**Kick-off: stacker crane for battery-tray stores**

Integrators of small automated stores for cell plants need a rail-running stacker crane. The first customer, a start-up, opens its pilot aisle this year, so we need parts we can get quickly. Plan for 40 cranes a year.

**Load.** One tray, 500 kg in all, 1,000 mm along the aisle and 400 mm across. It may be touched only at its long rims, which overhang the body by 45 mm. The body hangs 50 mm below the rims and cells stand 120 mm above. In the rack, trays rest on their short ends.

**Store.**
- Rack faces stand 650 mm to each side of the rail, tray centres 850 mm. Both sides are served.
- Rims lie 900 to 4,200 mm above the floor, on levels at least 700 mm apart. Bays are 1,650 mm wide in the clear.
- The aisle is 8.5 m long and 6.2 m high, with 2.6 m of working travel.
- The racking carries an upper guide rail 40 mm wide, 108 mm behind the floor rail's centre. Its sides are free from 5,450 to 5,530 mm.

**Duty.** 60 tray moves an hour, indoors, dry, 5 to 40 °C. Two million loaded reaches.

**Service.** A caged place for one technician, 120 kg with tools. Nothing may move while its door is open. EN 528 applies.

**Limits.** 3,300 kg with the floor track. Supply is 380 V three-phase, 25 A, 10 kW.

**Cost.** EUR 65,000 a crane, and no more than EUR 10,000 for tools and jigs.

We weld, machine, fold, cut and paint in house. Our regular suppliers cast, forge, mould, extrude, cut and harden gears, grind, assemble electronics and stock drives, bearings and standard hardware.

---

**Holding a tray only by its rims**

The tray rests on its short ends, so the long rims are free. A fork under the tray is out, because it would touch the body. I hang a gripper from above instead: two beams along the aisle, each with a row of hooks that close under a rim. The hooks reach 36 mm under a rim that overhangs 45, which leaves 9 mm to the body.

There are 64 hooks, cut as combs from 6.35 mm stainless sheet and folded. Each carries 4,905 / 64 = 77 N about 27 mm from the finger's middle, so 2.1 N m on a section of 168 mm³, or 12 MPa. One beam is fixed. The other runs on profile rails, driven by two 16 mm lead screws from one 200 W motor. With a fixed jaw, a 400 mm tray sits 115 mm off the gripper's middle. That saves a second pair of nuts and guides, but I must count it in the reach.

**Reaching both racks from a narrow aisle**

On the rear side the arms need 850 + 115 = 965 mm of stroke. A single-stage arm with 294 mm of overlap would be 1,259 mm long and leave only 20 mm to each rack face. So I take two stages: a fixed channel, a middle bar and an outer channel, each 820 mm long. Each stage moves 526 mm to the rear, 1,052 in all.

One 0.75 kW motor turns a shaft across both arms. Gears drive a rack on each middle bar, and a second train under the bar doubles the motion. At full stroke the rack's end lies 116 mm from the arm's middle, so a single central gear would lose it. The outer gears stand at 137.5 mm. The slip clutch limits the shaft to 112 N m, which is 2.8 kN on a 40 mm pitch radius.

The rollers are the tight spot. With the same stroke to the front, half the payload would act about 0.9 m from the four rollers left in the fixed channel: 2.45 kN × 0.9 m = 2.2 kN m. They stand 43 and 128 mm either side of their middle, so the outermost would take 2.2 × 0.128 / (2 × (0.128² + 0.043²)) = 7.7 kN, plus 0.6 kN of direct load. With arms and gripper I estimate 12.8 kN, too near the 13 kN permitted. The front needs only 850 − 115 + 36 = 771 mm, where the fixed hooks come down outside the far rim, so a stop on the right arm ends that side at 785 mm. That leaves the rear side as the worst case, with the payload 0.67 m out and about 10.9 kN on a roller. The gripper frame is therefore aluminium. The middle bars are 42CrMo4, 102 by 38 mm, and the channel rails wear steel.

**Two masts, one hoist motor**

A single mast would have the carriage hanging to one side, and every reach would twist it. Two masts take the load between them. Each is two 152 by 76 by 6.35 mm tubes with a square tube between, which stays light enough for the mass limit. Rollers at the top run on the racking's guide rail. The payload at full stroke tips the crane with 4.9 × 0.94 = 4.6 kN m, which is 0.85 kN at the guide rail, 5.4 m above the floor rail.

I estimate the carriage and gripper at 616 kg, so the lifted weight is 1,116 × 9.81 = 10.9 kN. Two synchronised motors would need a second large drive, and would hold the carriage level only while both work. The cost aim decides for one 5.5 kW motor at the left mast's foot, with bevel gearboxes and a cross shaft at the top. The price is that the left driving strand carries the whole load. Chain 20B-1 breaks at 95 kN, a factor of 8.7, and I use it on both sides.

The motor gives 1,160 N m behind 35:1. On sprockets of 76.4 mm pitch radius that is 15.2 kN. The speed is 42.9 rpm × 476 mm = 20 m/min. The cross shaft floats in two gear couplings that tilt by up to one degree, so small errors in the masts hardly bend the gearbox shafts.

Springs keep the lower chain ends tight and trip a switch if a chain goes slack. Two safety gears of 15 kN each grip the guide rails on a slack chain, overspeed or loss of power. Either one exceeds the lifted weight.

**Travel**

Laden, the crane has about 2,990 kg. At 0.5 m/s² with 2% rolling resistance it needs 1,495 + 587 = 2,082 N. A driven wheel with half the weight and a friction of 0.15 gives 2,200 N, which leaves almost nothing for hard braking. I use a rack on the rear of the rail's web and let the polyurethane wheels only carry. The 3 kW motor gives 170 N m on an 80 mm radius, 2,120 N, at 80 m/min, and 5,300 N at its peak. Side rollers and hooks on the rail head keep the base in place.

**Making forty a year**

The tooling money doesn't cover patterns and dies for frames like these. So frames are sawn tube and laser-cut plate, welded together. The tubes are drilled in jigs, those of the masts after welding. Covers and most brackets are folded. Hubs, sprockets and most shafts are turned, and gears hobbed and hardened. Motors, gearboxes, couplings, guides and rollers come from stock ranges, which also helps with the first customer's date, though delivery times must yet be asked for. The guide rails come in three 1,605 mm lengths a column, doweled so that the joints stay flush.

**Power and wiring**

A conductor rail on the floor rail's web feeds the cabinet through a pedestal. One energy chain hangs behind the right mast, and one lies on its side in each arm. The stop button and the cage door's lock drop two contactors in series. These also feed the brakes, so every brake closes.

**Putting it together**

The track goes down first, then the base, masts and tie beams. One bevel gearbox is screwed down, the cross shaft slides onto it, and the second gearbox slides in from outside. The carriage comes in from the front. The arms are built from the outside inward, and the gripper is hung last, before cabinet and cage. For service, the jaw's belt comes off through a 10 mm gap between its two shafts.

**Check against the brief**

- Payload 500 kg: met by the hoist and chains. The arm rollers have only the estimated margin above, 10.9 kN against 13, and only if all four share. With 0.2 mm of play in the groove the outer two may take it all, and the payload alone then adds 2.45 × 0.798 / 0.256 − 6.4 = 1.2 kN. This share must be worked out, and the groove narrowed or the rollers enlarged if it is too much; then a load test comes first.
- Tray: met. The jaws close on 321 to 616 mm, and the body clears the carriage's low rails by 88 mm. The cells stay 154 − 120 = 34 mm below the jaw beams.
- Tray centres at 850 mm: met, 937 mm to the rear and 785 + 115 = 900 mm to the front.
- Rack faces at 650 mm: met. The cage sill reaches furthest, 585 mm to the rear.
- Bays: met, 1,485 mm over the arms. Levels: met, about 530 mm needed above a rim, with 650 free. The buyer must tell us the rack's supports: they have to fit in the 120 mm left over, and inside the gripper frame, which comes down 52 mm below the rims.
- Rim heights: met, about 810 to 4,480 mm between working limits.
- Aisle: met, 7.72 m swept and 5.59 m high. Working travel: met, about 2.9 m between the final limits.
- Upper guide rail: met, 41 mm between the rollers, which stand at 5,462 to 5,517 mm.
- 60 moves an hour: I expect about 45 s a move; to be tested.
- Two million reaches: I estimate 2.6 million at the arm hangers' seams, which run on under both long beams; to be tested. The life of the arm rollers and their tracks needs its own sum.
- Mass: met on the estimate of 2,810 kg with track; to be weighed.
- Supply: travel and lift motors together give 8.5 kW at their shafts; the current and power drawn, with losses, are to be tested.
- Technician and door: provided for; the cage floor and its bearers are yet to be calculated for 120 kg, and the interlock is to be tested. On rungs 268 mm wide and 405 mm apart a climber could slip or miss a step, so they are 400 mm wide and 300 mm apart, which the EN 528 assessment must judge. For them the cage stands 132 mm further out at the front than at the rear, and the gap beside the cabinet is 212 mm there, against 80 at the rear. An arm could reach the moving carriage through it, so a folded sheet from the cage's floor rail to its roof leaves only 21 mm, and a plate on the pedestal closes the space under the cabinet. The 80 mm at the rear are still open and also let an arm through, with the carriage passing about 260 mm behind them, so a like sheet must close them before anyone uses the cage.
- EN 528: not shown; the whole crane must be assessed before release.
- Dry indoor use: painted frames and sealed bearings suit it; the temperature range is to be tested.
- Cost: not costed, and neither are the tools and jigs; both need a priced list. One hoist motor, stock drives and parts without dies serve it.

Fifteen-tooth sprockets make the lift speed ripple by 2.2%. I accept that for their small size.

design.py (build123d, millimetres) builds the pieces and their assembly, and ends with product, the parts list, where each made piece names the folder of its shop programs. Its other words: bodies: what moves as one, the first standing still; joins: how the copies of a body hold; joints: a tree, each at 0 in the pose drawn; stops: copies that meet at the end of a range; couples: gears, screws, belts and cables; cables: drawn only; order: each copy with the way it comes from, and how far; show: about six seconds of the product at work; stands: false if it is held, hung or bolted down; mounted: what a wall, door or bench holds; carries: the load of its use; yearly: how many are made in a year; spec: the ratings, loads, sizes and flows of such a product; drives: what moves each axis; tools: tool points with their payload; tolerances: datums, sizes and fits that matter, by piece. Part 1 of 7:

FILE: design.py
"""Double-mast stacker crane with an underslung telescopic comb gripper."""

import math
from collections import namedtuple

from build123d import *


RIGHT, LEFT, BACK, FRONT, UP, DOWN = (1, 0, 0), (-1, 0, 0), (0, 1, 0), (0, -1, 0), (0, 0, 1), (0, 0, -1)
SIDES = (-1, 1)
INCH = 25.4
T2, T3, T5, T6, T10, T13, T16, T19, T25 = 1.9, 3.04, 4.76, 6.35, 9.53, 12.7, 15.88, 19.05, 25.4  # sheet and plate
PITCH = {3: 0.5, 4: 0.7, 5: 0.8, 6: 1, 8: 1.25, 10: 1.5, 12: 1.75, 14: 2, 16: 2, 20: 2.5}  # ISO 261
CLEAR = {3: 3.4, 4: 4.5, 5: 5.5, 6: 6.6, 8: 9, 10: 11, 12: 13.5, 16: 17.5}  # ISO 273; holes in which a piece is set are wider
SINK = 2.24  # head of ISO 10642, in diameters
LEAD_IN = 1
EDGE_BREAK = 0.4  # on the open cut edges of pieces that are too large for the tumbler
DOWEL_FIT = 0.02  # m6 pins in H7 holes
CLINCH_D = 8.7  # hole for an M6 clinch nut
DEVICE_LUG, DEVICE_FOOT = 8, 4  # fixing lugs of electrical units

Bar = namedtuple("Bar", "kind axis length w h wall mitre")
Bore = namedtuple("Bore", "at way d depth kind pitch")
Fold = namedtuple("Fold", "plane t width path radii")
Gear = namedtuple("Gear", "module teeth width bore")


def bar(kind, axis, length, w, h=0, wall=0, mitre=False):
    """A length of stock about its middle; w and h in inches, on the two axes that follow its own."""
    return Bar(kind, axis, length, w * INCH, h * INCH, wall, mitre)


def holes(points, way, d, depth, kind="clear", pitch=None):
    """Like holes. Kinds: clear, sink (countersunk), ream, dowel (reamed, blind), tap (through) and blind (tapped)."""
    return [Bore(at, way, d, depth, kind, pitch or PITCH.get(d)) for at in points]


def seats(taps, depth):
    """Reamed mouths for the plain shanks of studs."""
    return [h._replace(depth=depth, kind="ream") for h in taps]


def exits(taps):
    """Light countersinks that take the burr off where these taps come out in the open."""
    return [h._replace(at=tuple(Vector(h.at) + Vector(h.way) * h.depth), way=tuple(-Vector(h.way)), depth=2 * h.pitch, kind="exit") for h in taps]


def grid(xs, ys, zs):
    return [(x, y, z) for x in xs for y in ys for z in zs]


def both(*sizes, about=0):
    return sorted(about + side * size for size in sizes for side in SIDES)


def row(count, pitch, about=0):
    return [about + (k - (count - 1) / 2) * pitch for k in range(count)]


# ---- Shafts and keys (DIN 6885)
BORE, SHAFT_D = 40, 39.97
KEY_W, KEY_H, KEYSEAT_FLOOR, KEYWAY_TOP = 12, 8, 15, 23.3
SHORT_KEY, MIDDLE_KEY, LONG_KEY = 25, 50, 80
END_WASHER_D, SHAFT_HEAD_D, SHAFT_HEAD_T = 56, 50, 4
END_WASHER_HOLES = holes([(0, 0, T10)], DOWN, 10, T10, "sink")
BACKLASH = 0.2

# ---- Track
RAIL_X0, RAIL_X1 = -2770, 4650
RAIL_SIZE, RAIL_WEB, RAIL_FLANGE = 100, 6, 10  # HEB 100
RAIL_TOP = T19 + RAIL_SIZE
SOLE_L, SOLE_W, SOLE_PITCH, CLIP_Y, ANCHOR_Y, CLIP_H = 180, 380, 915, 72, 155, 18
SOLE_XS = [k * SOLE_PITCH for k in (-3, -2, -1, 0, 0.5, 1, 2, 2.2, 3, 4, 5)]
SOLE_TAPS = holes(grid([0], both(CLIP_Y), [T19]), DOWN, 12, T19, "tap")
MAGNET_XS, MAGNET_TAPS = [SOLE_XS[k] for k in (2, 4, 7)], holes([(55, -172, T19)], DOWN, 8, T19, "tap")  # left final limit, left slow zone, right slow zone and final limit
SOLE_PLATE_HOLES = SOLE_TAPS + MAGNET_TAPS + holes(grid([0], both(ANCHOR_Y), [T19]), DOWN, CLEAR[16], T19)
END_STOP = bar("rect", "Y", 96, 2.5, 3.5)
END_STOP_XS = (RAIL_X0 + 50, RAIL_X1 - 50)
END_STOP_SCREW_XS, END_STOP_YS = both(25), both(30)
END_STOP_HOLES = holes(grid(END_STOP_SCREW_XS, END_STOP_YS, [END_STOP.w / 2]), DOWN, 12, END_STOP.w, "sink")
TRAVEL_PINION = Gear(4, 40, 30, BORE)
TRAVEL_RACK = bar("rect", "X", 3700, 2, 1)
DRIVE_X, RACK_Z = 1205, 72
RACK_X = DRIVE_X + 83 * math.pi * TRAVEL_PINION.module
DRIVE_Y = RAIL_WEB / 2 + TRAVEL_RACK.w + TRAVEL_PINION.module * (TRAVEL_PINION.teeth / 2 - 1)
RACK_SCREW_XS = row(8, 500)
TRAVEL_RACK_HOLES = holes(grid(RACK_SCREW_XS, [-TRAVEL_RACK.w / 2], [0]), BACK, 10, 18, "blind")
CONDUCTOR_X0, CONDUCTOR_X1, CONDUCTOR_Y = -1950, 1680, -28
CONDUCTOR_TAPS = holes(grid(row(5, 800, about=(CONDUCTOR_X0 + CONDUCTOR_X1) / 2), [-RAIL_WEB / 2], [53]), FRONT, 5, 12, "blind")
RAIL_TAPS = holes(grid([x + dx for x in END_STOP_XS for dx in END_STOP_SCREW_XS], END_STOP_YS, [RAIL_TOP]), DOWN, 12, RAIL_FLANGE, "tap")

# ---- Wheels
WHEEL_D, WHEEL_W, WHEEL_XS = 250, 80, (-1640, 1465)
TYRE_SQUEEZE = 0.04
TYRE_BORE, HUB_D, HUB_BOSS_D, HUB_L, HUB_LIP_D, HUB_LIP = 170, 170.2, 60, 112, 176, 4
AXLE_L, AXLE_Z = 212, RAIL_TOP + WHEEL_D / 2
PILLOW_H, PILLOW_PITCH, PILLOW_FOOT, PILLOW_Y = 49.2, 137, 18, 75  # UCP208
INSERT_TAPS = holes([(0, 28, 24)], FRONT, 6, 9, "tap")
WHEEL_HUB_HOLES = holes([(62 * math.cos(k * math.pi / 5), 62 * math.sin(k * math.pi / 5), WHEEL_W / 2) for k in range(10)], DOWN, 18, WHEEL_W + HUB_LIP)

# ---- Masts
MAST_X = 962
DECK_Z = AXLE_Z - PILLOW_H
FOOT_Z = DECK_Z + T25
FOOT_HALF_L, FOOT_HALF_W = 128, 168
FOOT_XS, FOOT_YS = both(103), both(70, 140)
# The outer strand of the left chain lifts both sides of the carriage, and sets the size of both chains
CHAIN_PITCH, CHAIN_ROLLER, CHAIN_PLATE, CHAIN_PLATE_T, CHAIN_INSIDE, CHAIN_W, CHAIN_RIVET_L = 31.75, 19.05, 26.4, 3.5, 19.56, 36, 43  # ISO 606 20B-1
CHAIN_LINKS, SPROCKET_TEETH = 321, 15
SPROCKET_R = CHAIN_PITCH / 2 / math.sin(math.pi / SPROCKET_TEETH)
SPROCKET_D, SPROCKET_W, SPROCKET_L, SPROCKET_HUB_D, SEAT_R, FLANK_ANGLE = 166, 18.5, 101, 70, 9.7, 28
TOOTH_RELIEF, TOOTH_RELIEF_H = 4.1, 15  # ISO 606 side relief
BEARING_BORE, BEARING_D, BEARING_W, BEARING_Y, JOURNAL_D, HOUSING_D = 60, 95, 18, 25, 60.02, 94.98  # 6012 on m5 and in N7
BLOCK_H, BLOCK_L, BLOCK_FOOT, BLOCK_R, BLOCK_XS, BLOCK_LIP_D, BLOCK_SEAT = 95, 170, 35, 57, both(70), 86, 18.4
BLOCK_YS = both(BEARING_Y + T25 / 2)
BEARING_BLOCK_HOLES = holes(grid(BLOCK_XS, [-BLOCK_H], [T25 / 2]), BACK, CLEAR[12], BLOCK_FOOT)
LOW_SPROCKET_Z = FOOT_Z + T5 + BLOCK_H
CHAIN_CENTRES = 203.5 * INCH
HEAD_Z = LOW_SPROCKET_Z + CHAIN_CENTRES
CAP_Z = HEAD_Z - BLOCK_H
MAST_TOP = CAP_Z - T19
MAST_COLUMN = bar("box", "Z", MAST_TOP - FOOT_Z, 6, 3, T6)
MAST_WEB = bar("box", "Z", 4930, 4, 4, 3)
OUTER_CHAIN_GUARD = bar("channel", "Z", 4900, 2.25, 1.875, 3)
INNER_CHAIN_GUARD = bar("rect", "Z", 4900, 2.25, 0.25)
GUARD_Y = (INNER_CHAIN_GUARD.h - MAST_WEB.h) / 2
COLUMN_Y, COLUMN_Z, WEB_Z = (MAST_WEB.h + MAST_COLUMN.h) / 2, (MAST_TOP + FOOT_Z) / 2, MAST_TOP - MAST_WEB.length / 2
MAST_FACE, MAST_OUTSIDE = COLUMN_Y + MAST_COLUMN.h / 2, MAST_X + MAST_COLUMN.w / 2
GUARD_X = MAST_WEB.w / 2 + OUTER_CHAIN_GUARD.h
GUIDE_RAIL = bar("rect", "Z", 1605, 2.25, 1)
GUIDE_RAIL_ZS, GUIDE_SCREW_ZS, GUIDE_DOWEL_ZS = row(3, GUIDE_RAIL.length), row(7, 250), both(780)  # dowels keep the joints flush
GUIDE_RAIL_DOWELS = holes(grid([0], [-GUIDE_RAIL.h / 2], GUIDE_DOWEL_ZS), BACK, 8, GUIDE_RAIL.h, "ream")
GUIDE_RAIL_HOLES = GUIDE_RAIL_DOWELS + holes(grid([0], [-GUIDE_RAIL.h / 2], GUIDE_SCREW_ZS), BACK, 6, GUIDE_RAIL.h, "sink")
COLUMN_TAPS, COLUMN_DOWELS = (holes(grid([0], [-MAST_COLUMN.h / 2], [z + dz for z in GUIDE_RAIL_ZS for dz in zs]), BACK, d, T6, kind)
                              for zs, d, kind in ((GUIDE_SCREW_ZS, 6, "tap"), (GUIDE_DOWEL_ZS, 8, "ream")))
MAST_COLUMN_HOLES = COLUMN_TAPS + COLUMN_DOWELS
DRIVE_COLUMN_HOLES = MAST_COLUMN_HOLES + holes([(0, -MAST_COLUMN.h / 2, LOW_SPROCKET_Z - COLUMN_Z)], BACK, 50, MAST_COLUMN.h)
FOOT_TAPS = holes(grid(BLOCK_XS, BLOCK_YS, [T25]), DOWN, 12, T25, "tap")
FOOT_PLATE_HOLES = FOOT_TAPS + holes(grid(FOOT_XS, FOOT_YS, [T25]), DOWN, 16.5, T25)
CHAIN_SHIM_HOLES = holes(grid(BLOCK_XS, BLOCK_YS, [T5]), DOWN, CLEAR[12], T5)
LUG_W, LUG_H, LUG_YS, LUG_ZS, TIE_ZS = 150, 110, both(57), (40, 85), (42, 62)
TIE_BEAM = bar("box", "X", 2 * (MAST_X - FOOT_HALF_L - 2 * T13), 3, 2.5, T5)
TIE_LUG_HOLES = holes(grid([T13], LUG_YS, LUG_ZS), LEFT, 12, T13, "tap")
TIE_PLATE_HOLES = holes(grid([T13], LUG_YS, LUG_ZS), LEFT, 14, T13)
GUSSET_W, ARM_GUSSET_W, GUSSET_H, GUSSET_TOE = 150, 95, 165, 20
FLAG = bar("rect", "Z", 110, 0.25, 2.5)
FLAG_ZS, FLAG_Y = (880, 3060, 4880), -112  # lower working limit, datum and upper working limit
MAST_TAB, MAST_TAB_Y, MAST_TAB_Z = bar("rect", "X", 50, 1.25, 0.375), -100, 3410
RISER_Y, CABLE_CLAMP_ZS, CABLE_LANE = 80, row(4, 700, about=1720), 12
LIFT_BUFFER_X, LIFT_BUFFER_Y, LIFT_BUFFER_D, LIFT_BUFFER_H = 814, 135, 36, 50
BUFFER_POST = bar("round", "Z", 170, 1.375)
BUFFER_POST_HOLES = holes([(0, 0, -BUFFER_POST.length / 2)], UP, 12, 20, "blind") + holes([(0, 0, BUFFER_POST.length / 2)], DOWN, 10, 20, "blind")

# ---- Mast heads
BEVEL_Y, BEVEL_HALF_L, BEVEL_HALF_W, BEVEL_NECK = -218, 62, 82, 130
BEVEL_XS, BEVEL_YS = both(44), both(60)
BEVEL_HALF_H = BLOCK_H - T2
BEVEL_SHIM_HOLES = holes(grid(BEVEL_XS, BEVEL_YS, [T2]), DOWN, 12, T2)  # the gearbox is lined up on its shaft, and the gap under it is shimmed
BEVEL_TAPS = [h for s in SIDES for h in holes(grid(BEVEL_XS, BEVEL_YS, [s * BEVEL_HALF_H]), (0, 0, -s), 10, 20, "blind")]
QUILL_D, QUILL_HALF = 56, BEVEL_HALF_W + 2
HEAD_SHAFT_L = QUILL_HALF - BEVEL_Y + SPROCKET_L / 2 - 0.5
HEAD_SHAFT_KEYS = [(2 * QUILL_HALF - 28, LONG_KEY), (QUILL_HALF - BEVEL_Y, LONG_KEY)]  # the first reaches into the spacer
HEAD_SHAFT_HOLES = holes([(0, 0, HEAD_SHAFT_L)], DOWN, 10, 20, "blind")
HEAD_SPACER = bar("tube", "Z", -BEVEL_Y - QUILL_HALF - SPROCKET_L / 2, 2, wall=5)
# The cross shaft floats in two gear couplings. Each sleeve is keyed to its gearbox; the crowned hub in it is keyed to the stub, and tilts by up to 1 degree
COUPLING_D, COUPLING_L, COUPLING_SCREW_ZS = 80, 112, row(4, 26)
COUPLING_TEETH, COUPLING_HUB_D, COUPLING_FLOAT = Gear(2, 32, 10, BORE), 58, 2
COUPLING_CHAMBER_D, COUPLING_CREST_D, COUPLING_SEAL_W, COUPLING_MESH_Z = 68.4, 61, 7, sum(COUPLING_SCREW_ZS[2:]) / 2
COUPLING_X = MAST_X - BEVEL_NECK - 1 - COUPLING_L / 2
COUPLING_SCREW_WAYS = [(math.cos(math.radians(angle)), math.sin(math.radians(angle)), 0) for angle in both(60)]
# Each row has two set screws and two plugs; the teeth are greased through the first plug, and the hub's set screw lies under the second
COUPLING_TAPS, COUPLING_PLUG_TAPS, COUPLING_HUB_TAPS = (
    [h for x, y, _ in COUPLING_SCREW_WAYS for h in holes(grid([-x * across / 2], [-y * across / 2], zs), (x, y, 0), d, depth, "tap", pitch)]
    for across, zs, d, depth, pitch in ((COUPLING_D, COUPLING_SCREW_ZS[:2], 10, 21, None), (COUPLING_D, COUPLING_SCREW_ZS[2:], 10, 7, 1), (COUPLING_HUB_D, COUPLING_SCREW_ZS[3:], 8, 10, None)))
STUB_L, STUB_COLLAR, STUB_SPIGOT, STUB_COLLAR_D, STUB_SPIGOT_D = 55.5, 30, 45, 44, 34.7
SHAFT_STUB_KEYS = [(28, MIDDLE_KEY)]
CROSS_SHAFT = bar("tube", "X", 2 * (COUPLING_X - COUPLING_FLOAT - STUB_L - STUB_COLLAR), 1.75, wall=T5)
HOOD_HALF_W, HOOD_H, HOOD_R, HOOD_FLANGE = 64, 198, 45, 98
HOOD = Fold(Plane.YZ, T2, 186, [(-HOOD_FLANGE, T2 / 2), (-HOOD_HALF_W, T2 / 2), (-HOOD_HALF_W, HOOD_H), (HOOD_HALF_W, HOOD_H), (HOOD_HALF_W, T2 / 2), (HOOD_FLANGE, T2 / 2)], (2, HOOD_R, HOOD_R, 2))
HOOD_XS, HOOD_YS = both(78), both(84)
HOOD_HOLES = holes(grid(HOOD_XS, HOOD_YS, [T2]), DOWN, 7.5, T2)
TOP_ROLLER_X, TOP_ROLLER_YS, TOP_ROLLER_D, TOP_ROLLER_W = -148, both(53, about=108), 65, 55  # for a rail 40 wide behind the hoods, which is part of the racking
ROLLER_POST = bar("round", "Z", 65, 1.5)
ROLLER_POST_HOLES = holes([(0, 0, -ROLLER_POST.length / 2)], UP, 16, 24, "blind") + holes([(0, 0, ROLLER_POST.length / 2)], DOWN, 16, 21, "blind")
CAP_HALF_W, CAP_ARM_X, CAP_ARM_YS = 135, -180, (15, 200)
HEAD_BUFFER_X, HEAD_BUFFER_Y, HEAD_BUFFER_H = 125, 115, 88
CAP_BLOCK_TAPS = holes(grid(BLOCK_XS, BLOCK_YS, [T19 / 2]), DOWN, 12, T19, "tap")
CAP_PLATE_HOLES = (CAP_BLOCK_TAPS + holes(grid(HOOD_XS, HOOD_YS, [T19 / 2]), DOWN, 6, T19, "tap")
                   + holes(grid(BEVEL_XS, [BEVEL_Y + y for y in BEVEL_YS], [T19 / 2]), DOWN, 12, T19)
                   + holes([(HEAD_BUFFER_X, HEAD_BUFFER_Y, T19 / 2)], DOWN, 10, T19, "tap") + holes(grid([TOP_ROLLER_X], TOP_ROLLER_YS, [T19 / 2]), DOWN, CLEAR[16], T19))
CATCH_W, CATCH_H, CATCH_X, CATCH_Z = 85, 190, -118, -55

# ---- Hoist drive
HOIST_Y, HOIST_HALF_W, HOIST_FOOT = 400, 90, 22
HOIST_XS, HOIST_YS, HOIST_HALF_L = both(128), both(65), 148
HOIST_SHIM_HOLES = holes(grid(HOIST_XS, HOIST_YS, [T5]), DOWN, 14, T5)  # this shim and the chain shims line up the coupling
HOIST_OUTPUT_D, HOIST_KEY_W, HOIST_KEY_TOP = 50, 14, 28.5
GEAR_COUPLING_D, GEAR_HUB_D, GEAR_HUB_L, GEAR_HUB_GAP, GEAR_COUPLING_Y = 121, 82, 84, 4, 218
HOIST_SHAFT_L = GEAR_COUPLING_Y - GEAR_HUB_GAP / 2 + SPROCKET_L / 2 - 5
HOIST_SHAFT_KEYS = [(z, LONG_KEY) for z in both(HOIST_SHAFT_L / 2 - 43)]  # two opposite keys in each hub
GEAR_COUPLING_TAPS = [h for z, d in zip(both(70), (HOIST_OUTPUT_D, BORE)) for h in holes([(0, GEAR_HUB_D / 2, z)], FRONT, 10, (GEAR_HUB_D - d) / 2 + 1, "tap")]

# ---- Base
BASE_X0, BASE_X1, BASE_HALF_W, BASE_TUBE_Y = -1820, 1605, 170, 125
BASE_MID = (BASE_X0 + BASE_X1) / 2
BASE_TUBE = bar("box", "X", BASE_X1 - BASE_X0, 3.5, 3.5, T6)
BASE_TUBE_Z = DECK_Z - T16 - BASE_TUBE.h / 2
BASE_FACE = BASE_TUBE_Y + BASE_TUBE.w / 2
OUTRIGGER = bar("box", "Y", 320, 3, 2, T5)
SWITCH_XS, SWITCH_PITCH, SWITCH_T, SWITCH_SPIGOT = (-482, 222, 278), 22, 32, 8
RANGER_X, RANGER_Y, DATUM_X, BRACKET_XS = 925, -110, 660, both(22)  # the range finder looks at a reflector on the wall of the aisle
SWITCH_TAPS = holes(grid([x - BASE_MID + dx for x in SWITCH_XS for dx in both(SWITCH_PITCH / 2)], [-BASE_TUBE.w / 2], [0]), BACK, 5, T6, "tap")
BRACKET_TAPS = holes(grid([x - BASE_MID + dx for x in (DATUM_X, RANGER_X) for dx in BRACKET_XS], [-BASE_TUBE.w / 2], [15]), BACK, 6, T6, "tap")
DUCT_IN_X, DUCT_OUT_X, DUCT_D, LEAD_HOLE = -1185, 1060, 50, 10
SENSOR_LEAD_XS, SENSOR_LEAD_Z, LINK_LEAD_X = (*SWITCH_XS, DATUM_X - 62, RANGER_X - 62), -20, 1560
FRONT_BASE_TUBE_HOLES = (SWITCH_TAPS + BRACKET_TAPS + holes([(DUCT_IN_X - BASE_MID, 0, BASE_TUBE.h / 2)], DOWN, DUCT_D, T6)
                         + holes(grid([x - BASE_MID for x in SENSOR_LEAD_XS], [-BASE_TUBE.w / 2], [SENSOR_LEAD_Z]), BACK, LEAD_HOLE, T6))
REAR_BASE_TUBE_HOLES = (holes([(DRIVE_X - BASE_MID, DRIVE_Y - BASE_TUBE_Y, BASE_TUBE.h / 2)], DOWN, DUCT_D, BASE_TUBE.h)
                        + holes([(DUCT_IN_X - BASE_MID, 0, BASE_TUBE.h / 2)], DOWN, DUCT_D, T6)
                        + holes([(DUCT_OUT_X - BASE_MID, BASE_TUBE.w / 2, 0)], FRONT, DUCT_D, T6)
                        + holes([(LINK_LEAD_X - BASE_MID, BASE_TUBE.w / 2, SENSOR_LEAD_Z)], FRONT, LEAD_HOLE, T6))
DRIVE_PLATE_X, DRIVE_PLATE_Y = (-110, 135), (-150, 145)
DRIVE_BOLTS = [(-75, -125), (5, -125), (85, -125), (-75, 125), (85, 125)]
TRAVEL_GEAR_TAPS = holes(grid(both(60), both(42), [0]), UP, 10, 18, "blind")
DRIVE_PLATE_HOLES = (holes([h.at for h in TRAVEL_GEAR_TAPS], UP, 10, T13, "sink") + holes([(x, y, T13) for x, y in DRIVE_BOLTS], DOWN, 14, T13)
                     + holes([(0, 0, T13)], DOWN, 62, T13))
TRAVEL_GEAR_Z, TRAVEL_QUILL_L = DECK_Z + T13, 162
PINION_Z = RACK_Z - TRAVEL_PINION.width / 2
PINION_SPACER = bar("tube", "Z", TRAVEL_GEAR_Z - PINION_Z - TRAVEL_PINION.width, 1.875, wall=3.5)
PINION_SHAFT_L, PINION_SEAT_D = TRAVEL_GEAR_Z + TRAVEL_QUILL_L - PINION_Z - 1, 40.07  # the pinion is shrunk on
PINION_SHAFT_KEYS = [(16, SHORT_KEY), (PINION_SHAFT_L - 80, LONG_KEY)]
PINION_SHAFT_HOLES = holes([(0, 0, PINION_SHAFT_L)], DOWN, 10, 20, "blind")
BEARER_XS, BEARER_BOLT_X, BEARER_YS = (-1812, -1420), 45, both(135)
PEDESTAL_X0, PEDESTAL_X1, PEDESTAL_HALF_W = -1294, -1094, 165
PEDESTAL_BOLTS = grid((-1260, -1112), both(125), [0])
PEDESTAL_FOOT_HOLES = holes([(x - PEDESTAL_X0, y, 0) for x, y, _ in PEDESTAL_BOLTS], UP, 14, T6)
COLLECTOR_X, COLLECTOR_Y = -1185, -63
COLLECTOR_TAPS = holes(grid(both(40), [0], [0]), DOWN, 6, 12, "blind")
DECK_PILLOW_TAPS = holes([(x + dx, y, 0) for x in WHEEL_XS for y in both(PILLOW_Y) for dx in both(PILLOW_PITCH / 2)], DOWN, 14, T16, "tap")
DECK_FOOT_TAPS = holes([(x + dx, y, 0) for x in both(MAST_X) for dx in FOOT_XS for y in FOOT_YS], DOWN, 14, T16, "tap")
DECK_DRIVE_TAPS = holes([(DRIVE_X + x, DRIVE_Y + y, 0) for x, y in DRIVE_BOLTS], DOWN, 12, T16, "tap")
DECK_HOIST_TAPS = holes([(x - MAST_X, HOIST_Y + y, 0) for x in HOIST_XS for y in HOIST_YS], DOWN, 12, T16, "tap")
DECK_CAGE_TAPS = holes(grid([x + BEARER_BOLT_X for x in BEARER_XS], BEARER_YS, [0]), DOWN, 12, T16, "tap")
DECK_PEDESTAL_TAPS = holes(PEDESTAL_BOLTS, DOWN, 12, T16, "tap")
DECK_BUFFER_TAPS = holes([(s * LIFT_BUFFER_X, s * LIFT_BUFFER_Y, 0) for s in SIDES], DOWN, 12, T16, "tap")
DECK_DUCTS = holes(grid([DUCT_IN_X], both(BASE_TUBE_Y), [0]), DOWN, DUCT_D, T16)
DECK_PASSAGES = DECK_DUCTS + holes([(DRIVE_X, DRIVE_Y, 0)], DOWN, 52, T16) + holes([(COLLECTOR_X, COLLECTOR_Y, 0)], DOWN, 26, T16)
DECK_HOLES = (DECK_PILLOW_TAPS + DECK_FOOT_TAPS + DECK_DRIVE_TAPS + DECK_HOIST_TAPS + DECK_CAGE_TAPS + DECK_PEDESTAL_TAPS + DECK_BUFFER_TAPS
              + exits(DECK_DRIVE_TAPS + DECK_HOIST_TAPS) + holes([(COLLECTOR_X + h.at[0], COLLECTOR_Y, 0) for h in COLLECTOR_TAPS], DOWN, CLEAR[6], T16))

# ---- Base ends: x runs outward from the end of the deck
RAIL_GAP_Y, RAIL_GAP_Z = 62, RAIL_TOP + 8
NOSE_YS, NOSE_Z = both(100, 135), 176
HOOK_YS, HOOK_Z, HOOK_TIP_Y = (105, 140), 110, 32
NOSE_TAPS = holes(grid([T16], NOSE_YS, [NOSE_Z]), LEFT, 12, T16, "tap")
HOOK_TAPS = holes(grid([T16], both(*HOOK_YS), [HOOK_Z]), LEFT, 10, T16, "tap")
END_PLATE_HOLES = NOSE_TAPS + HOOK_TAPS
RAIL_HOOK_HOLES = holes(grid([T10 / 2], HOOK_YS, [HOOK_Z]), LEFT, CLEAR[10], T10)
NOSE_HALF_W, NOSE_Z0, NOSE_Z1, NOSE_X = 155, 130, 250, T16 + T13
BUMPER_FLANGE_HOLES = holes(grid([T13], NOSE_YS, [NOSE_Z]), LEFT, 14, T13)
SIDE_ROLLER_D, SIDE_ROLLER_W, SIDE_ROLLER_X = 110, 35, 68
SIDE_ROLLER_YS = both((RAIL_SIZE + SIDE_ROLLER_D) / 2)
ROLLER_PLATE_L, ROLLER_PLATE_HALF_W, ROLLER_PLATE_Z = 100, 128, 136
ROLLER_PLATE_HOLES = holes(grid([SIDE_ROLLER_X], SIDE_ROLLER_YS, [0]), UP, 16, T19, "tap")
END_BUFFER_D, END_BUFFER_L, END_BUFFER_Z, BUFFER_PLATE_W = 63, 80, 158, 110  # takes 500 J; the laden crane has 140 J in a slow zone
BUFFER_REACH = NOSE_X + ROLLER_PLATE_L + T16 + END_BUFFER_L + END_STOP.h / 2
TRAVEL_RANGE = (END_STOP_XS[0] + BUFFER_REACH - BASE_X0, END_STOP_XS[1] - BUFFER_REACH - BASE_X1)  # from stop to stop
BUFFER_PLATE_HOLES = holes([(T16, 0, END_BUFFER_Z)], LEFT, 12, T16, "tap")
BUMPER_NECK = bar("box", "X", 215, 6, 2, 3)
BUMPER_BEAM = bar("box", "Y", 470, 1.5, 4, 3)
NECK_Z, BUMPER_BEAM_X = 218, 218
BUMPER_Z = NECK_Z + (BUMPER_NECK.h + BUMPER_BEAM.w) / 2
LOOP_T, LOOP_H, LOOP_DEPTH, LOOP_HALF_W, LOOP_END_Y, LOOP_RADII = INCH / 4, 2 * INCH, 195, 365, 175, (25, 130, 130, 25)
LOOP_PATH = [(0, -LOOP_END_Y), (0, -LOOP_HALF_W), (LOOP_DEPTH, -LOOP_HALF_W), (LOOP_DEPTH, LOOP_HALF_W), (0, LOOP_HALF_W), (0, LOOP_END_Y)]
RANGER_BRACKET = Fold(Plane.YZ, T5, 90, [(-T5 / 2, 30), (-T5 / 2, -20), (-165, -20)], (5,))
DATUM_BRACKET = Fold(Plane.YZ, T5, 90, [(-T5 / 2, 30), (-T5 / 2, -48), (-65, -48)], (5,))
BRACKET_HOLES = holes(grid(BRACKET_XS, [0], [15]), FRONT, CLEAR[6], T5)
OPTIC_TAPS = holes(grid(both(15), [0], [0]), UP, 6, 10, "blind")
RANGER_Z, DATUM_Z = RANGER_BRACKET.path[1][1] + T5 / 2, DATUM_BRACKET.path[1][1] + T5 / 2
RANGER_BRACKET_HOLES = BRACKET_HOLES + holes([(h.at[0], RANGER_Y, RANGER_Z) for h in OPTIC_TAPS], DOWN, CLEAR[6], T5)
SENSOR_HOLE = 12.5
DATUM_HOLES = holes([(0, -42, DATUM_Z)], DOWN, SENSOR_HOLE, T5)
DATUM_BRACKET_HOLES = BRACKET_HOLES + DATUM_HOLES
LINK_BRACKET = Fold(Plane.XZ, T3, 70, [(-T3 / 2, 0), (-T3 / 2, 95), (55, 95)], (3,))
LINK_Z = 50
LINK_BRACKET_HOLES = holes([(0, h.at[0], LINK_Z) for h in OPTIC_TAPS], LEFT, CLEAR[6], T3)

# ---- Telescopic arms: x runs outward from the middle bar
ARM_X, ARM_Z, ARM_L, ARM_GAP = 700, 2220, 820, 22
FORK_GEAR, FORK_IDLER, FORK_PINION = Gear(2.5, 32, 22.5, 20), Gear(2.5, 23, 22.5, 20), Gear(2.5, 32, 20, 19.08)
FORK_MODULE = FORK_GEAR.module
FORK_R = FORK_MODULE * FORK_GEAR.teeth / 2
GEAR_STEP = FORK_MODULE * (FORK_GEAR.teeth + FORK_IDLER.teeth) / 2
STAGE, FRONT_STAGE = 67 * math.pi * FORK_MODULE, 50 * math.pi * FORK_MODULE  # strokes of one stage to the rear and to the front, in whole teeth
REACH_SPAN = STAGE + FRONT_STAGE
MIDDLE_BAR = bar("rect", "Y", ARM_L, 4, 1.5)
CHANNEL_BACK = bar("rect", "Y", ARM_L, 4, 0.75)  # a channel is longer than the mill, so it is a back with two rails screwed on
CHANNEL_RAIL_H, CHANNEL_RAIL_T = 30, T19
TRACK_RAMP, RAIL_TAPER, RACK_TAPER = (8, 1), (28, 2), (20, 1.5)  # lead-ins for the rollers at both ends: length, depth
DRIVE_RACK = bar("rect", "X", ARM_L, 0.875, 1.5)
DOUBLING_RACK = bar("rect", "Y", ARM_L, 1.125, 0.875)
ARM_HALF_H, ARM_HALF_T = MIDDLE_BAR.w / 2, MIDDLE_BAR.h / 2
CHANNEL_X = ARM_GAP + CHANNEL_RAIL_T + CHANNEL_BACK.h / 2
ARM_BACK = CHANNEL_X + CHANNEL_BACK.h / 2
ARM_ROLLER_D, ARM_ROLLER_W, GROOVE_W, ARM_ROLLER_STEP = 40, 20, 40.2, 42.75  # at full reach four rollers, 256 apart end to end, stay in the fixed channel
ARM_ROLLER_TAPS = [h for k, s in enumerate((1, -1)) for h in holes(grid([s * ARM_HALF_T], row(19, ARM_ROLLER_STEP)[k::2], [0]), (-s, 0, 0), 18, MIDDLE_BAR.h, "tap", 1.5)]
FLANK_ROLLER_D, FLANK_ROLLER_W, FLANK_PIN_D, FLANK_POCKET, FLANK_PLAY = 19, 12, 6, 25, 0.1  # they run on the sides of the channel rails
FLANK_X, FLANK_YS, FLANK_Z = ARM_GAP - FLANK_PLAY - FLANK_ROLLER_D / 2, both(*(k * GEAR_STEP for k in (0.5, 3, 5.5))), 32
FLANK_PIN_HOLES = [h for out, up in ((1, -1), (1, 1), (-1, 1)) for h in holes(grid([out * FLANK_X], FLANK_YS, [up * ARM_HALF_H]), (0, 0, -up), FLANK_PIN_D, 41, "dowel")]
MIDDLE_GEAR_TAPS = holes(grid([0], row(5, GEAR_STEP), [-ARM_HALF_H]), UP, 12, 22, "blind")
DRIVE_RACK_YS = both(235, 320)
REACH_DOG, DOG_XS, DOG_Y = bar("rect", "Z", 41, 2, 1), both(10), 349  # each arm has the stop for one side
DOG_X = REACH_DOG.w / 2 - ARM_HALF_T
DOG_TAPS = holes(grid(DOG_XS, [DOG_Y], [-ARM_HALF_H]), UP, 10, 18, "blind")
REACH_DOG_HOLES = holes(grid([x - DOG_X for x in DOG_XS], [0], [-REACH_DOG.length / 2]), UP, CLEAR[10], REACH_DOG.length)
MIDDLE_BAR_HOLES = (seats(ARM_ROLLER_TAPS, 16) + ARM_ROLLER_TAPS + exits(ARM_ROLLER_TAPS) + FLANK_PIN_HOLES + MIDDLE_GEAR_TAPS + DOG_TAPS
                    + holes(grid([ARM_HALF_T], FLANK_YS, both(FLANK_Z)), LEFT, FLANK_POCKET, MIDDLE_BAR.h) + holes(grid([0], DRIVE_RACK_YS, [-ARM_HALF_H]), UP, CLEAR[8], MIDDLE_BAR.w))
DRIVE_RACK_HOLES = holes(grid(DRIVE_RACK_YS, [-DRIVE_RACK.w / 2], [0]), BACK, 8, 10.5, "blind")
CHANNEL_YS, CHANNEL_ZS, DOUBLING_YS = both(252, 372), both(36), both(40, 300)  # the rack's screws leave room for both reach stops
DOUBLING_X = FORK_R - FORK_MODULE + DOUBLING_RACK.h / 2
DOUBLING_SCREW_X = 52
RAIL_SCREW_YS, RAIL_DOWEL_YS, RAIL_SCREW_H = [0, *both(210, 335, 395)], both(150, 357), CHANNEL_ZS[1] - GROOVE_W / 2
CHANNEL_RAIL_TAPS = holes(grid(RAIL_SCREW_YS, [RAIL_SCREW_H], [0]), UP, 10, CHANNEL_RAIL_T, "tap")
CHANNEL_RAIL_DOWELS = holes(grid(RAIL_DOWEL_YS, [RAIL_SCREW_H], [0]), UP, 10, CHANNEL_RAIL_T, "ream")  # reamed with the back, with a gauge in the groove
CHANNEL_RAIL_HOLES = CHANNEL_RAIL_TAPS + CHANNEL_RAIL_DOWELS
CHANNEL_TAPS = holes(grid([CHANNEL_BACK.h / 2], CHANNEL_YS, CHANNEL_ZS), LEFT, 10, CHANNEL_BACK.h, "tap")
CHANNEL_RACK_TAPS = holes(grid([DOUBLING_SCREW_X - CHANNEL_X], DOUBLING_YS, [-ARM_HALF_H]), UP, 6, 14, "blind")
GEAR_BAR_TAPS = holes(grid([0], both(103, 160), [ARM_HALF_H]), DOWN, 8, 13, "blind")
CHANNEL_BACK_HOLES = (CHANNEL_TAPS + CHANNEL_RACK_TAPS + GEAR_BAR_TAPS
                      + [h for ys, kind in ((RAIL_SCREW_YS, "sink"), (RAIL_DOWEL_YS, "ream")) for h in holes(grid([CHANNEL_BACK.h / 2], ys, CHANNEL_ZS), LEFT, 10, CHANNEL_BACK.h, kind)])
REACH_STOP_X, REACH_STOP_L, REACH_STOP_YS = 15, 70, both(20)
REACH_STOP_AT = [DOG_Y - stroke - (REACH_DOG.h + REACH_STOP_L) / 2 for stroke in (STAGE, FRONT_STAGE)]  # the left arm has the rear stop, the right arm the front one
REACH_STOP_HOLES = holes(grid([DOUBLING_SCREW_X], REACH_STOP_YS, [0]), UP, CLEAR[8], T13)
REACH_STOP_TAPS = holes(grid([DOUBLING_SCREW_X - DOUBLING_X], [at + y for at in REACH_STOP_AT for y in REACH_STOP_YS], [-DOUBLING_RACK.w / 2]), UP, 8, 20, "blind")
DOUBLING_RACK_HOLES = REACH_STOP_TAPS + holes(grid([DOUBLING_SCREW_X - DOUBLING_X], DOUBLING_YS, [-DOUBLING_RACK.w / 2]), UP, CLEAR[6], DOUBLING_RACK.w)
BUSH_FLANGE, STUD_D, STUD_L = 2, 16, 25  # ISO 7379
GEAR_BAR = bar("rect", "Y", 370, 3.5, 1.5)
GEAR_BAR_X, GEAR_BAR_Z = ARM_GAP + GEAR_BAR.h / 2, ARM_HALF_H + GEAR_BAR.w / 2
TRAIN_Z = ARM_HALF_H + DRIVE_RACK.w - FORK_MODULE + FORK_R
GEAR_BAR_STUD_TAPS = holes(grid([-ARM_HALF_T], both(GEAR_STEP, 2 * GEAR_STEP), [TRAIN_Z - GEAR_BAR_Z]), RIGHT, 12, GEAR_BAR.h, "tap")
SHAFT_BUSH_D = 25
# A keeper at each end of the gear bar reaches over the drive rack; its roller holds the middle bar in the fixed channel
KEEPER_ROLLER_D, KEEPER_ROLLER_W, KEEPER_TIP_X, KEEPER_TIP_Z, KEEPER_TOP, KEEPER_GAP = 32, 14, -50, 68, 158, 3
KEEPER_Y = (GEAR_BAR.length + T25) / 2
KEEPER_SCREW_X, KEEPER_SCREW_ZS = 37, (92, 129)
KEEPER_TAPS = [h for s in SIDES for h in holes(grid([KEEPER_SCREW_X - GEAR_BAR_X], [s * GEAR_BAR.length / 2], [z - GEAR_BAR_Z for z in KEEPER_SCREW_ZS]), (0, -s, 0), 10, 22, "blind")]
KEEPER_ROLLER_TAPS = holes([(-ARM_HALF_T - FLANK_PLAY - KEEPER_ROLLER_D / 2, 0, KEEPER_TIP_Z)], UP, 12, 28, "blind", 1.5)
COVER_XS, COVER_EDGE_X, COVER_SKIRT = (0, 40), -27, 32
COVER_TAPS = holes(grid(COVER_XS, [0], [KEEPER_TOP]), DOWN, 6, 12, "blind")
KEEPER_HOLES = seats(KEEPER_ROLLER_TAPS, 9) + KEEPER_ROLLER_TAPS + COVER_TAPS + holes(grid([KEEPER_SCREW_X], [T25 / 2], KEEPER_SCREW_ZS), FRONT, 12, T25)
GEAR_COVER = Fold(Plane.XZ, T2, 2 * KEEPER_Y + T25, [(ARM_BACK - 4, T2 / 2), (COVER_EDGE_X, T2 / 2), (COVER_EDGE_X, -COVER_SKIRT)], (2,))
GEAR_COVER_HOLES = holes(grid(COVER_XS, both(KEEPER_Y), [T2]), DOWN, 7.5, T2)
GEAR_BAR_HOLES = (GEAR_BAR_STUD_TAPS + KEEPER_TAPS + holes([(CHANNEL_X - GEAR_BAR_X, h.at[1], GEAR_BAR.w / 2) for h in GEAR_BAR_TAPS], DOWN, CLEAR[8], GEAR_BAR.w)
                  + holes([(-ARM_HALF_T, 0, TRAIN_Z - GEAR_BAR_Z)], RIGHT, SHAFT_BUSH_D, GEAR_BAR.h, "ream"))
REACH_SHAFT = bar("round", "X", 1500, 0.75)
REACH_Z = ARM_Z + TRAIN_Z
PINION_HUB_D, PINION_L, PINION_PIN_Z, CROSS_PIN_D = 36, 42, 32, 6
PINION_X = ARM_X + ARM_GAP - BUSH_FLANGE
REACH_GEAR_X, REACH_GEAR_L = 400, 80
REACH_PIN_XS = (PINION_PIN_Z - PINION_X, REACH_GEAR_X - REACH_GEAR_L - 12, PINION_X - PINION_PIN_Z)
FORK_PINION_HOLES = holes([(PINION_HUB_D / 2, 0, PINION_PIN_Z)], LEFT, CROSS_PIN_D, PINION_HUB_D, "ream")
REACH_SHAFT_HOLES = holes(grid(REACH_PIN_XS, [0], [REACH_SHAFT.w / 2]), DOWN, CROSS_PIN_D - 0.03, REACH_SHAFT.w, "ream")
REACH_GEAR_TAPS = holes(grid([0], (-32, 95), (-22, 22)), LEFT, 8, 14, "blind")

# ---- Carriage: sides are drawn for the right, with x outward
CAR_Z = LOW_SPROCKET_Z + 67 * INCH
CAR_TOP, CAR_HALF_W = 2397, 348
HANGER_X = ARM_X + ARM_BACK
CAR_X = HANGER_X + 2 * INCH
CARRIAGE_BEAM = bar("box", "X", 2 * CAR_X, 2.5, 3, T6)
CARRIAGE_SIDE_BEAM = bar("box", "Y", 2 * (CAR_HALF_W - CARRIAGE_BEAM.w), 3, 2, T5)
CARRIAGE_POST = bar("box", "Z", 665, 1.5, 1.5, 3)
CARRIAGE_LOW_RAIL = bar("box", "X", 2 * CAR_X, 1.5, 1.5, 2)
CARRIAGE_LOW_BAR = bar("box", "Y", 2 * (CAR_HALF_W - CARRIAGE_LOW_RAIL.w), 1.5, 1.5, 2)
CAR_BEAM_Z, LOW_RAIL_Z, LOW_BAR_X = CAR_TOP - CARRIAGE_BEAM.h / 2, 1795, 590
SIDE_HALF_W, SIDE_TOP, SIDE_BOTTOM = CAR_HALF_W - CARRIAGE_POST.h, CAR_TOP - 12 - CAR_Z, -280
SIDE_FACE = CAR_X + T19
LIFT_RANGE = (DECK_Z + BUFFER_POST.length + LIFT_BUFFER_H - CAR_Z - SIDE_BOTTOM, MAST_TOP - HEAD_BUFFER_H - CAR_Z - SIDE_TOP)  # from buffer to buffer
SIDE_WINDOWS = [(y, z, 60, 220) for y in both(252) for z in both(130, about=20)] + [(y, z, 76, 130) for y in both(97) for z in both(160)]
HANGER_BOTTOM, HANGER_TOP = -55, CAR_TOP - CARRIAGE_BEAM.h - ARM_Z
LIFT_ROLLER_D, LIFT_ROLLER_W, ROLLER_COLLAR, ROLLER_PLAY = 52, 24, 0.8, 0.3
ROLLER_TRACK_X = MAST_X - 18  # the face rollers run beside the screws of the rails
ROLLER_BLOCK = bar("rect", "X", ROLLER_TRACK_X - SIDE_FACE - T2 - LIFT_ROLLER_W / 2 - ROLLER_COLLAR, 2, 4)
ROLLER_BLOCK_X, ROLLER_BLOCK_Y, ROLLER_BLOCK_ZS = SIDE_FACE + T2 + ROLLER_BLOCK.length / 2, 181, both(220)
LIFT_ROLLER_TAPS = (holes([(ROLLER_BLOCK.length / 2, MAST_FACE + GUIDE_RAIL.h + LIFT_ROLLER_D / 2 + ROLLER_PLAY - ROLLER_BLOCK_Y, 25)], LEFT, 20, 44, "blind", 1.5)
                    + holes([(MAST_X - (GUIDE_RAIL.w + LIFT_ROLLER_D) / 2 - ROLLER_PLAY - ROLLER_BLOCK_X, -ROLLER_BLOCK.w / 2, -25)], BACK, 20, ROLLER_BLOCK.w, "tap", 1.5))
ROLLER_BLOCK_TAPS, BLOCK_SETTING_HOLE = holes(grid([-ROLLER_BLOCK.length / 2], [0], both(28)), RIGHT, 16, 28, "blind"), 18.5
BLOCK_SHIM_HOLES = holes([(0, *h.at[1:]) for h in ROLLER_BLOCK_TAPS], RIGHT, BLOCK_SETTING_HOLE, T2)  # a block is set to its rail by its shim in x, and in its wide holes in y
CHEEK_TAPS = holes(grid((-5, 38), [ROLLER_BLOCK.w / 2], [0]), FRONT, 8, 13, "blind")
ROLLER_BLOCK_HOLES = seats(LIFT_ROLLER_TAPS, 18) + LIFT_ROLLER_TAPS + ROLLER_BLOCK_TAPS + CHEEK_TAPS
CHEEK_X0, CHEEK_X1, CHEEK_H, CHEEK_Y = 860, 1040, 560, ROLLER_BLOCK_Y + ROLLER_BLOCK.w / 2
CHEEK_WINDOWS = [(0, z, 80, 120) for z in both(98)]
JUNCTION, JUNCTION_X, JUNCTION_Z = (110, 140, 70), 20, 104

JUNCTION_TAPS = holes(grid([JUNCTION_X], [T6], both(JUNCTION[1] / 2 + DEVICE_LUG, about=JUNCTION_Z)), FRONT, 4, T6, "tap")
TAPE_X, TAPE_W, TAPE_T, TAPE_L = 1015, 10, 1.5, 4400  # a safe sensor reads the carriage's own speed from this tape
SPEED_SENSOR_W, SPEED_SENSOR_H, SPEED_SENSOR_Z, SPEED_SENSOR_GAP = 24, 60, -95, 2
SPEED_SENSOR_TAPS = holes(grid([0], [0], both(18)), FRONT, 5, 12, "blind")
CHEEK_HOLES = (JUNCTION_TAPS + holes(grid([ROLLER_BLOCK_X - MAST_X + h.at[0] for h in CHEEK_TAPS], [T6], ROLLER_BLOCK_ZS), FRONT, 10, T6)
               + holes([(TAPE_X - MAST_X, T6, SPEED_SENSOR_Z + h.at[2]) for h in SPEED_SENSOR_TAPS], FRONT, CLEAR[5], T6))
CHEEK_RIB = bar("rect", "X", CHEEK_X1 - CHEEK_X0 - 10, 0.75, 0.375)
CHEEK_RIB_ZS = row(3, 268)
# Each end of a chain is pinned between two anchors on threaded rods. The nuts of the upper rods level the carriage. Those of the lower rods
# take up 70 of stretch, two links' worth, on springs; if the chain breaks or goes slack, the springs lift their bridge against a switch.
# If the carriage is lowered onto something, the driven sprocket draws the left bridge down against a second switch
CHAIN_ANCHOR = bar("rect", "Z", 110, 1.25, 0.875)
CHAIN_X, CHAIN_ANCHOR_Y, CHAIN_PIN_D, ANCHOR_PIN_Z = MAST_X - SPROCKET_R, 30, 10.19, 15
UPPER_RUN = 98  # pitches from the head sprocket to the middle of the upper end link
LOWER_RUN = CHAIN_LINKS - 1 - UPPER_RUN - SPROCKET_TEETH - CHAIN_CENTRES / CHAIN_PITCH
CHAIN_END_ZS = (HEAD_Z - UPPER_RUN * CHAIN_PITCH - CAR_Z, LOW_SPROCKET_Z + LOWER_RUN * CHAIN_PITCH - CAR_Z)
FOOT_SPROCKET_TURN = math.remainder(LOWER_RUN - 0.5, 1) * 360 / SPROCKET_TEETH  # its gaps meet the rollers
CHAIN_PIN_L = 2 * CHAIN_ANCHOR_Y + CHAIN_ANCHOR.h
ANCHOR_TAPS, ROD_DEPTH, ROD_NUT_H = holes([(0, 0, -CHAIN_ANCHOR.length / 2)], UP, 12, 24, "blind"), 20, 10.8
CHAIN_ANCHOR_HOLES = ANCHOR_TAPS + holes(grid([0], [CHAIN_ANCHOR.h / 2], both(CHAIN_PITCH / 2, about=ANCHOR_PIN_Z)), FRONT, CHAIN_PIN_D - 0.06, CHAIN_ANCHOR.h, "ream")
CHAIN_LUG, CHAIN_LUG_ZS = bar("rect", "X", 72, 0.875, 3), (220, -105)
CHAIN_LUG_X = SIDE_FACE + CHAIN_LUG.length / 2
CHAIN_LUG_TAPS = holes(grid([-CHAIN_LUG.length / 2], [0], both(24)), RIGHT, 12, 24, "blind")
CHAIN_LUG_HOLES = CHAIN_LUG_TAPS + holes([(CHAIN_X - CHAIN_LUG_X, 0, CHAIN_LUG.h / 2)], DOWN, CLEAR[12], CHAIN_LUG.h)
SPRING_BRIDGE_XS, SPRING_BRIDGE_HALF_W, SPRING_BRIDGE_THROAT = (-45, 17), 42, -16
SPRING_BRIDGE_HOLES = holes(grid([0], both(CHAIN_ANCHOR_Y), [T16]), DOWN, CLEAR[12], T16)
SPRING_WIRE, SPRING_COIL, SPRING_FREE, SPRING_FITTED = 3.2, 16, 83.5, 64  # DIN 2098, 400 N each as fitted
SWITCH_LUG, PLUNGER_L, SLACK_TRIP = bar("rect", "X", 40, 2, 0.75), 35, 10
SPRING_BRIDGE_Z = CHAIN_LUG_ZS[1] + CHAIN_LUG.h / 2 + SPRING_FITTED
SLACK_SWITCH_Z, LOW_SWITCH_Z = SPRING_BRIDGE_Z + T16 + SLACK_TRIP + PLUNGER_L, SPRING_BRIDGE_Z - SLACK_TRIP - PLUNGER_L
SWITCH_LUG_X, SWITCH_LUG_Z, LOW_SWITCH_LUG_Z = SIDE_FACE + SWITCH_LUG.length / 2, SLACK_SWITCH_Z - SWITCH_LUG.h / 2, LOW_SWITCH_Z + SWITCH_LUG.h / 2
SWITCH_LUG_TAPS = holes(grid([-SWITCH_LUG.length / 2], both(17), [0]), RIGHT, 6, 13, "blind")
SLACK_SWITCH_TAPS = holes([(0, 0, SWITCH_LUG.h / 2)], DOWN, 18, SWITCH_LUG.h, "tap", 1.5)
SWITCH_LUG_HOLES = SWITCH_LUG_TAPS + SLACK_SWITCH_TAPS
SAFETY_SWITCH_W, SAFETY_SWITCH_H = 30, 70
FINAL_SWITCH_TAPS = holes([(0, -COLUMN_Y, 0)], RIGHT, 18, T19, "tap", 1.5)
LIMIT_CAM_H, LIMIT_CAM_L, LIMIT_CAM_RAMP = MAST_X - MAST_COLUMN.w / 2 - CAR_X - PLUNGER_L + 4, 100, (20, 10)  # holds the final switch open from 55 before a buffer to 55 into it
SAFETY_TAPS = holes(grid([0], both(18, about=ROLLER_BLOCK_Y - 12), [0]), RIGHT, 12, 20, "blind")
SIDE_FRAME_HOLES = (holes([(T19, y, z + h.at[2]) for y in both(ROLLER_BLOCK_Y) for z in ROLLER_BLOCK_ZS for h in ROLLER_BLOCK_TAPS], LEFT, BLOCK_SETTING_HOLE, T19)
                    + holes([(T19, y, z + h.at[2]) for y in both(CHAIN_ANCHOR_Y) for z in CHAIN_LUG_ZS for h in CHAIN_LUG_TAPS] + [(T19, *h.at[1:]) for h in SAFETY_TAPS], LEFT, CLEAR[12], T19)
                    + holes([(T19, h.at[1], z) for z in (SWITCH_LUG_Z, LOW_SWITCH_LUG_Z) for h in SWITCH_LUG_TAPS], LEFT, CLEAR[6], T19) + FINAL_SWITCH_TAPS)
DRIVER_WAYS = [(T13, s * y, CAR_Z + z + h.at[2] - ARM_Z) for y, z, taps in ((ROLLER_BLOCK_Y, ROLLER_BLOCK_ZS[1], ROLLER_BLOCK_TAPS), (CHAIN_ANCHOR_Y, CHAIN_LUG_ZS[0], CHAIN_LUG_TAPS))
               for s in SIDES for h in taps]
ARM_HANGER_HOLES = holes(grid([T13], CHANNEL_YS, CHANNEL_ZS), LEFT, CLEAR[10], T13) + holes(DRIVER_WAYS, LEFT, 32, T13)
POST_FOOT = 60
BRIDGE_X, BRIDGE_W, BRIDGE_L, BRIDGE_XS = 500, 100, 670, both(34)
BEAM_Y = CAR_HALF_W - CARRIAGE_BEAM.w / 2
CARRIAGE_BEAM_HOLES = holes([(x + dx, 0, CARRIAGE_BEAM.h / 2) for x in both(BRIDGE_X) for dx in BRIDGE_XS], DOWN, 6, T6, "tap")
BAND_BRACKET_Y = 158
BRIDGE_MOTOR_TAPS = holes(grid(BRIDGE_XS, both(55), [T6]), DOWN, 6, T6, "tap")
BRIDGE_BAND_TAPS = holes(grid(both(12), both(BAND_BRACKET_Y), [0]), UP, 6, T6, "tap")
BRIDGE_WINDOWS = holes(grid([0], row(5, 105), [T6]), DOWN, 48, T6)
BRIDGE_PLATE_HOLES = BRIDGE_MOTOR_TAPS + BRIDGE_BAND_TAPS + holes(grid(BRIDGE_XS, both(BEAM_Y), [T6]), DOWN, 7.5, T6)
MOTOR_BRACKET_Z = CAR_TOP + 1.5 * T6 - REACH_Z
REACH_BRACKET = Fold(Plane.XZ, T6, 240, [(T6 / 2, -42), (T6 / 2, MOTOR_BRACKET_Z), (BRIDGE_X + BRIDGE_W / 2 - REACH_GEAR_X, MOTOR_BRACKET_Z)], (8,))
REACH_BRACKET_HOLES = (holes([h.at for h in REACH_GEAR_TAPS], RIGHT, 10, T6) + holes([(0, 0, 0)], RIGHT, 40, T6)
                       + holes([(BRIDGE_X - REACH_GEAR_X + h.at[0], h.at[1], MOTOR_BRACKET_Z + T6 / 2) for h in BRIDGE_MOTOR_TAPS], DOWN, 7.5, T6))
BAND_SHELF = -101.5  # from the top of the carriage
BAND_BRACKET = Fold(Plane.XZ, T3, 30, [(25, -T3 / 2), (-42, -T3 / 2), (-42, BAND_SHELF - T3 / 2), (150, BAND_SHELF - T3 / 2)], (3, 3))
CENTRE_HOLES = holes([(136, 0, BAND_SHELF)], DOWN, SENSOR_HOLE, T3)
BAND_GUIDE_SCREW_X = 94
BAND_BRACKET_HOLES = CENTRE_HOLES + holes([(h.at[0], 0, 0) for h in BRIDGE_BAND_TAPS[::2]] + [(BAND_GUIDE_SCREW_X, 0, BAND_SHELF)], DOWN, CLEAR[6], T3)
LIFT_SWITCH_X, LIFT_SWITCH_Y, SWITCH_PLATE_Z = 1068, -184, 50
SWITCH_PLATE_HOLES = holes(grid(both(SWITCH_PITCH / 2), [0], [T6]), DOWN, 5, T6, "tap")

# ---- Energy chains: one lies on its side in each arm, one hangs behind the right mast.
FEED_END_W, FEED_END_L, FEED_END_H, FEED_INSIDE, FEED_RISE, BAND_D = 46, 40, 24, (38, 13), 15, 12
MAST_LEAD_D, ARM_LEAD_D = 10, 7  # the leads that run inside, of energy chain grade
FEED_END_TAPS = holes(grid([0], both(11), [0]), UP, 5, FEED_RISE - FEED_INSIDE[1] / 2, "tap")
BAND_END_Y, BAND_Z, BAND_BEND, BAND_WALL_X = 280, 2247, -325, 611
BAND_FLOOR, BAND_ROOF = BAND_Z - FEED_END_W / 2 - T2 - 2, CAR_TOP + BAND_SHELF - T3
BAND_GUIDE = Fold(Plane.XZ, T2, 620, [(-30, -T2 / 2), (T2 / 2, -T2 / 2), (T2 / 2, BAND_FLOOR - BAND_ROOF + T2 / 2), (-30, BAND_FLOOR - BAND_ROOF + T2 / 2)], (2, 2))
BAND_GUIDE_NUTS = holes(grid([BRIDGE_X + BAND_GUIDE_SCREW_X - BAND_WALL_X], both(BAND_BRACKET_Y), [0]), DOWN, CLINCH_D, T2)
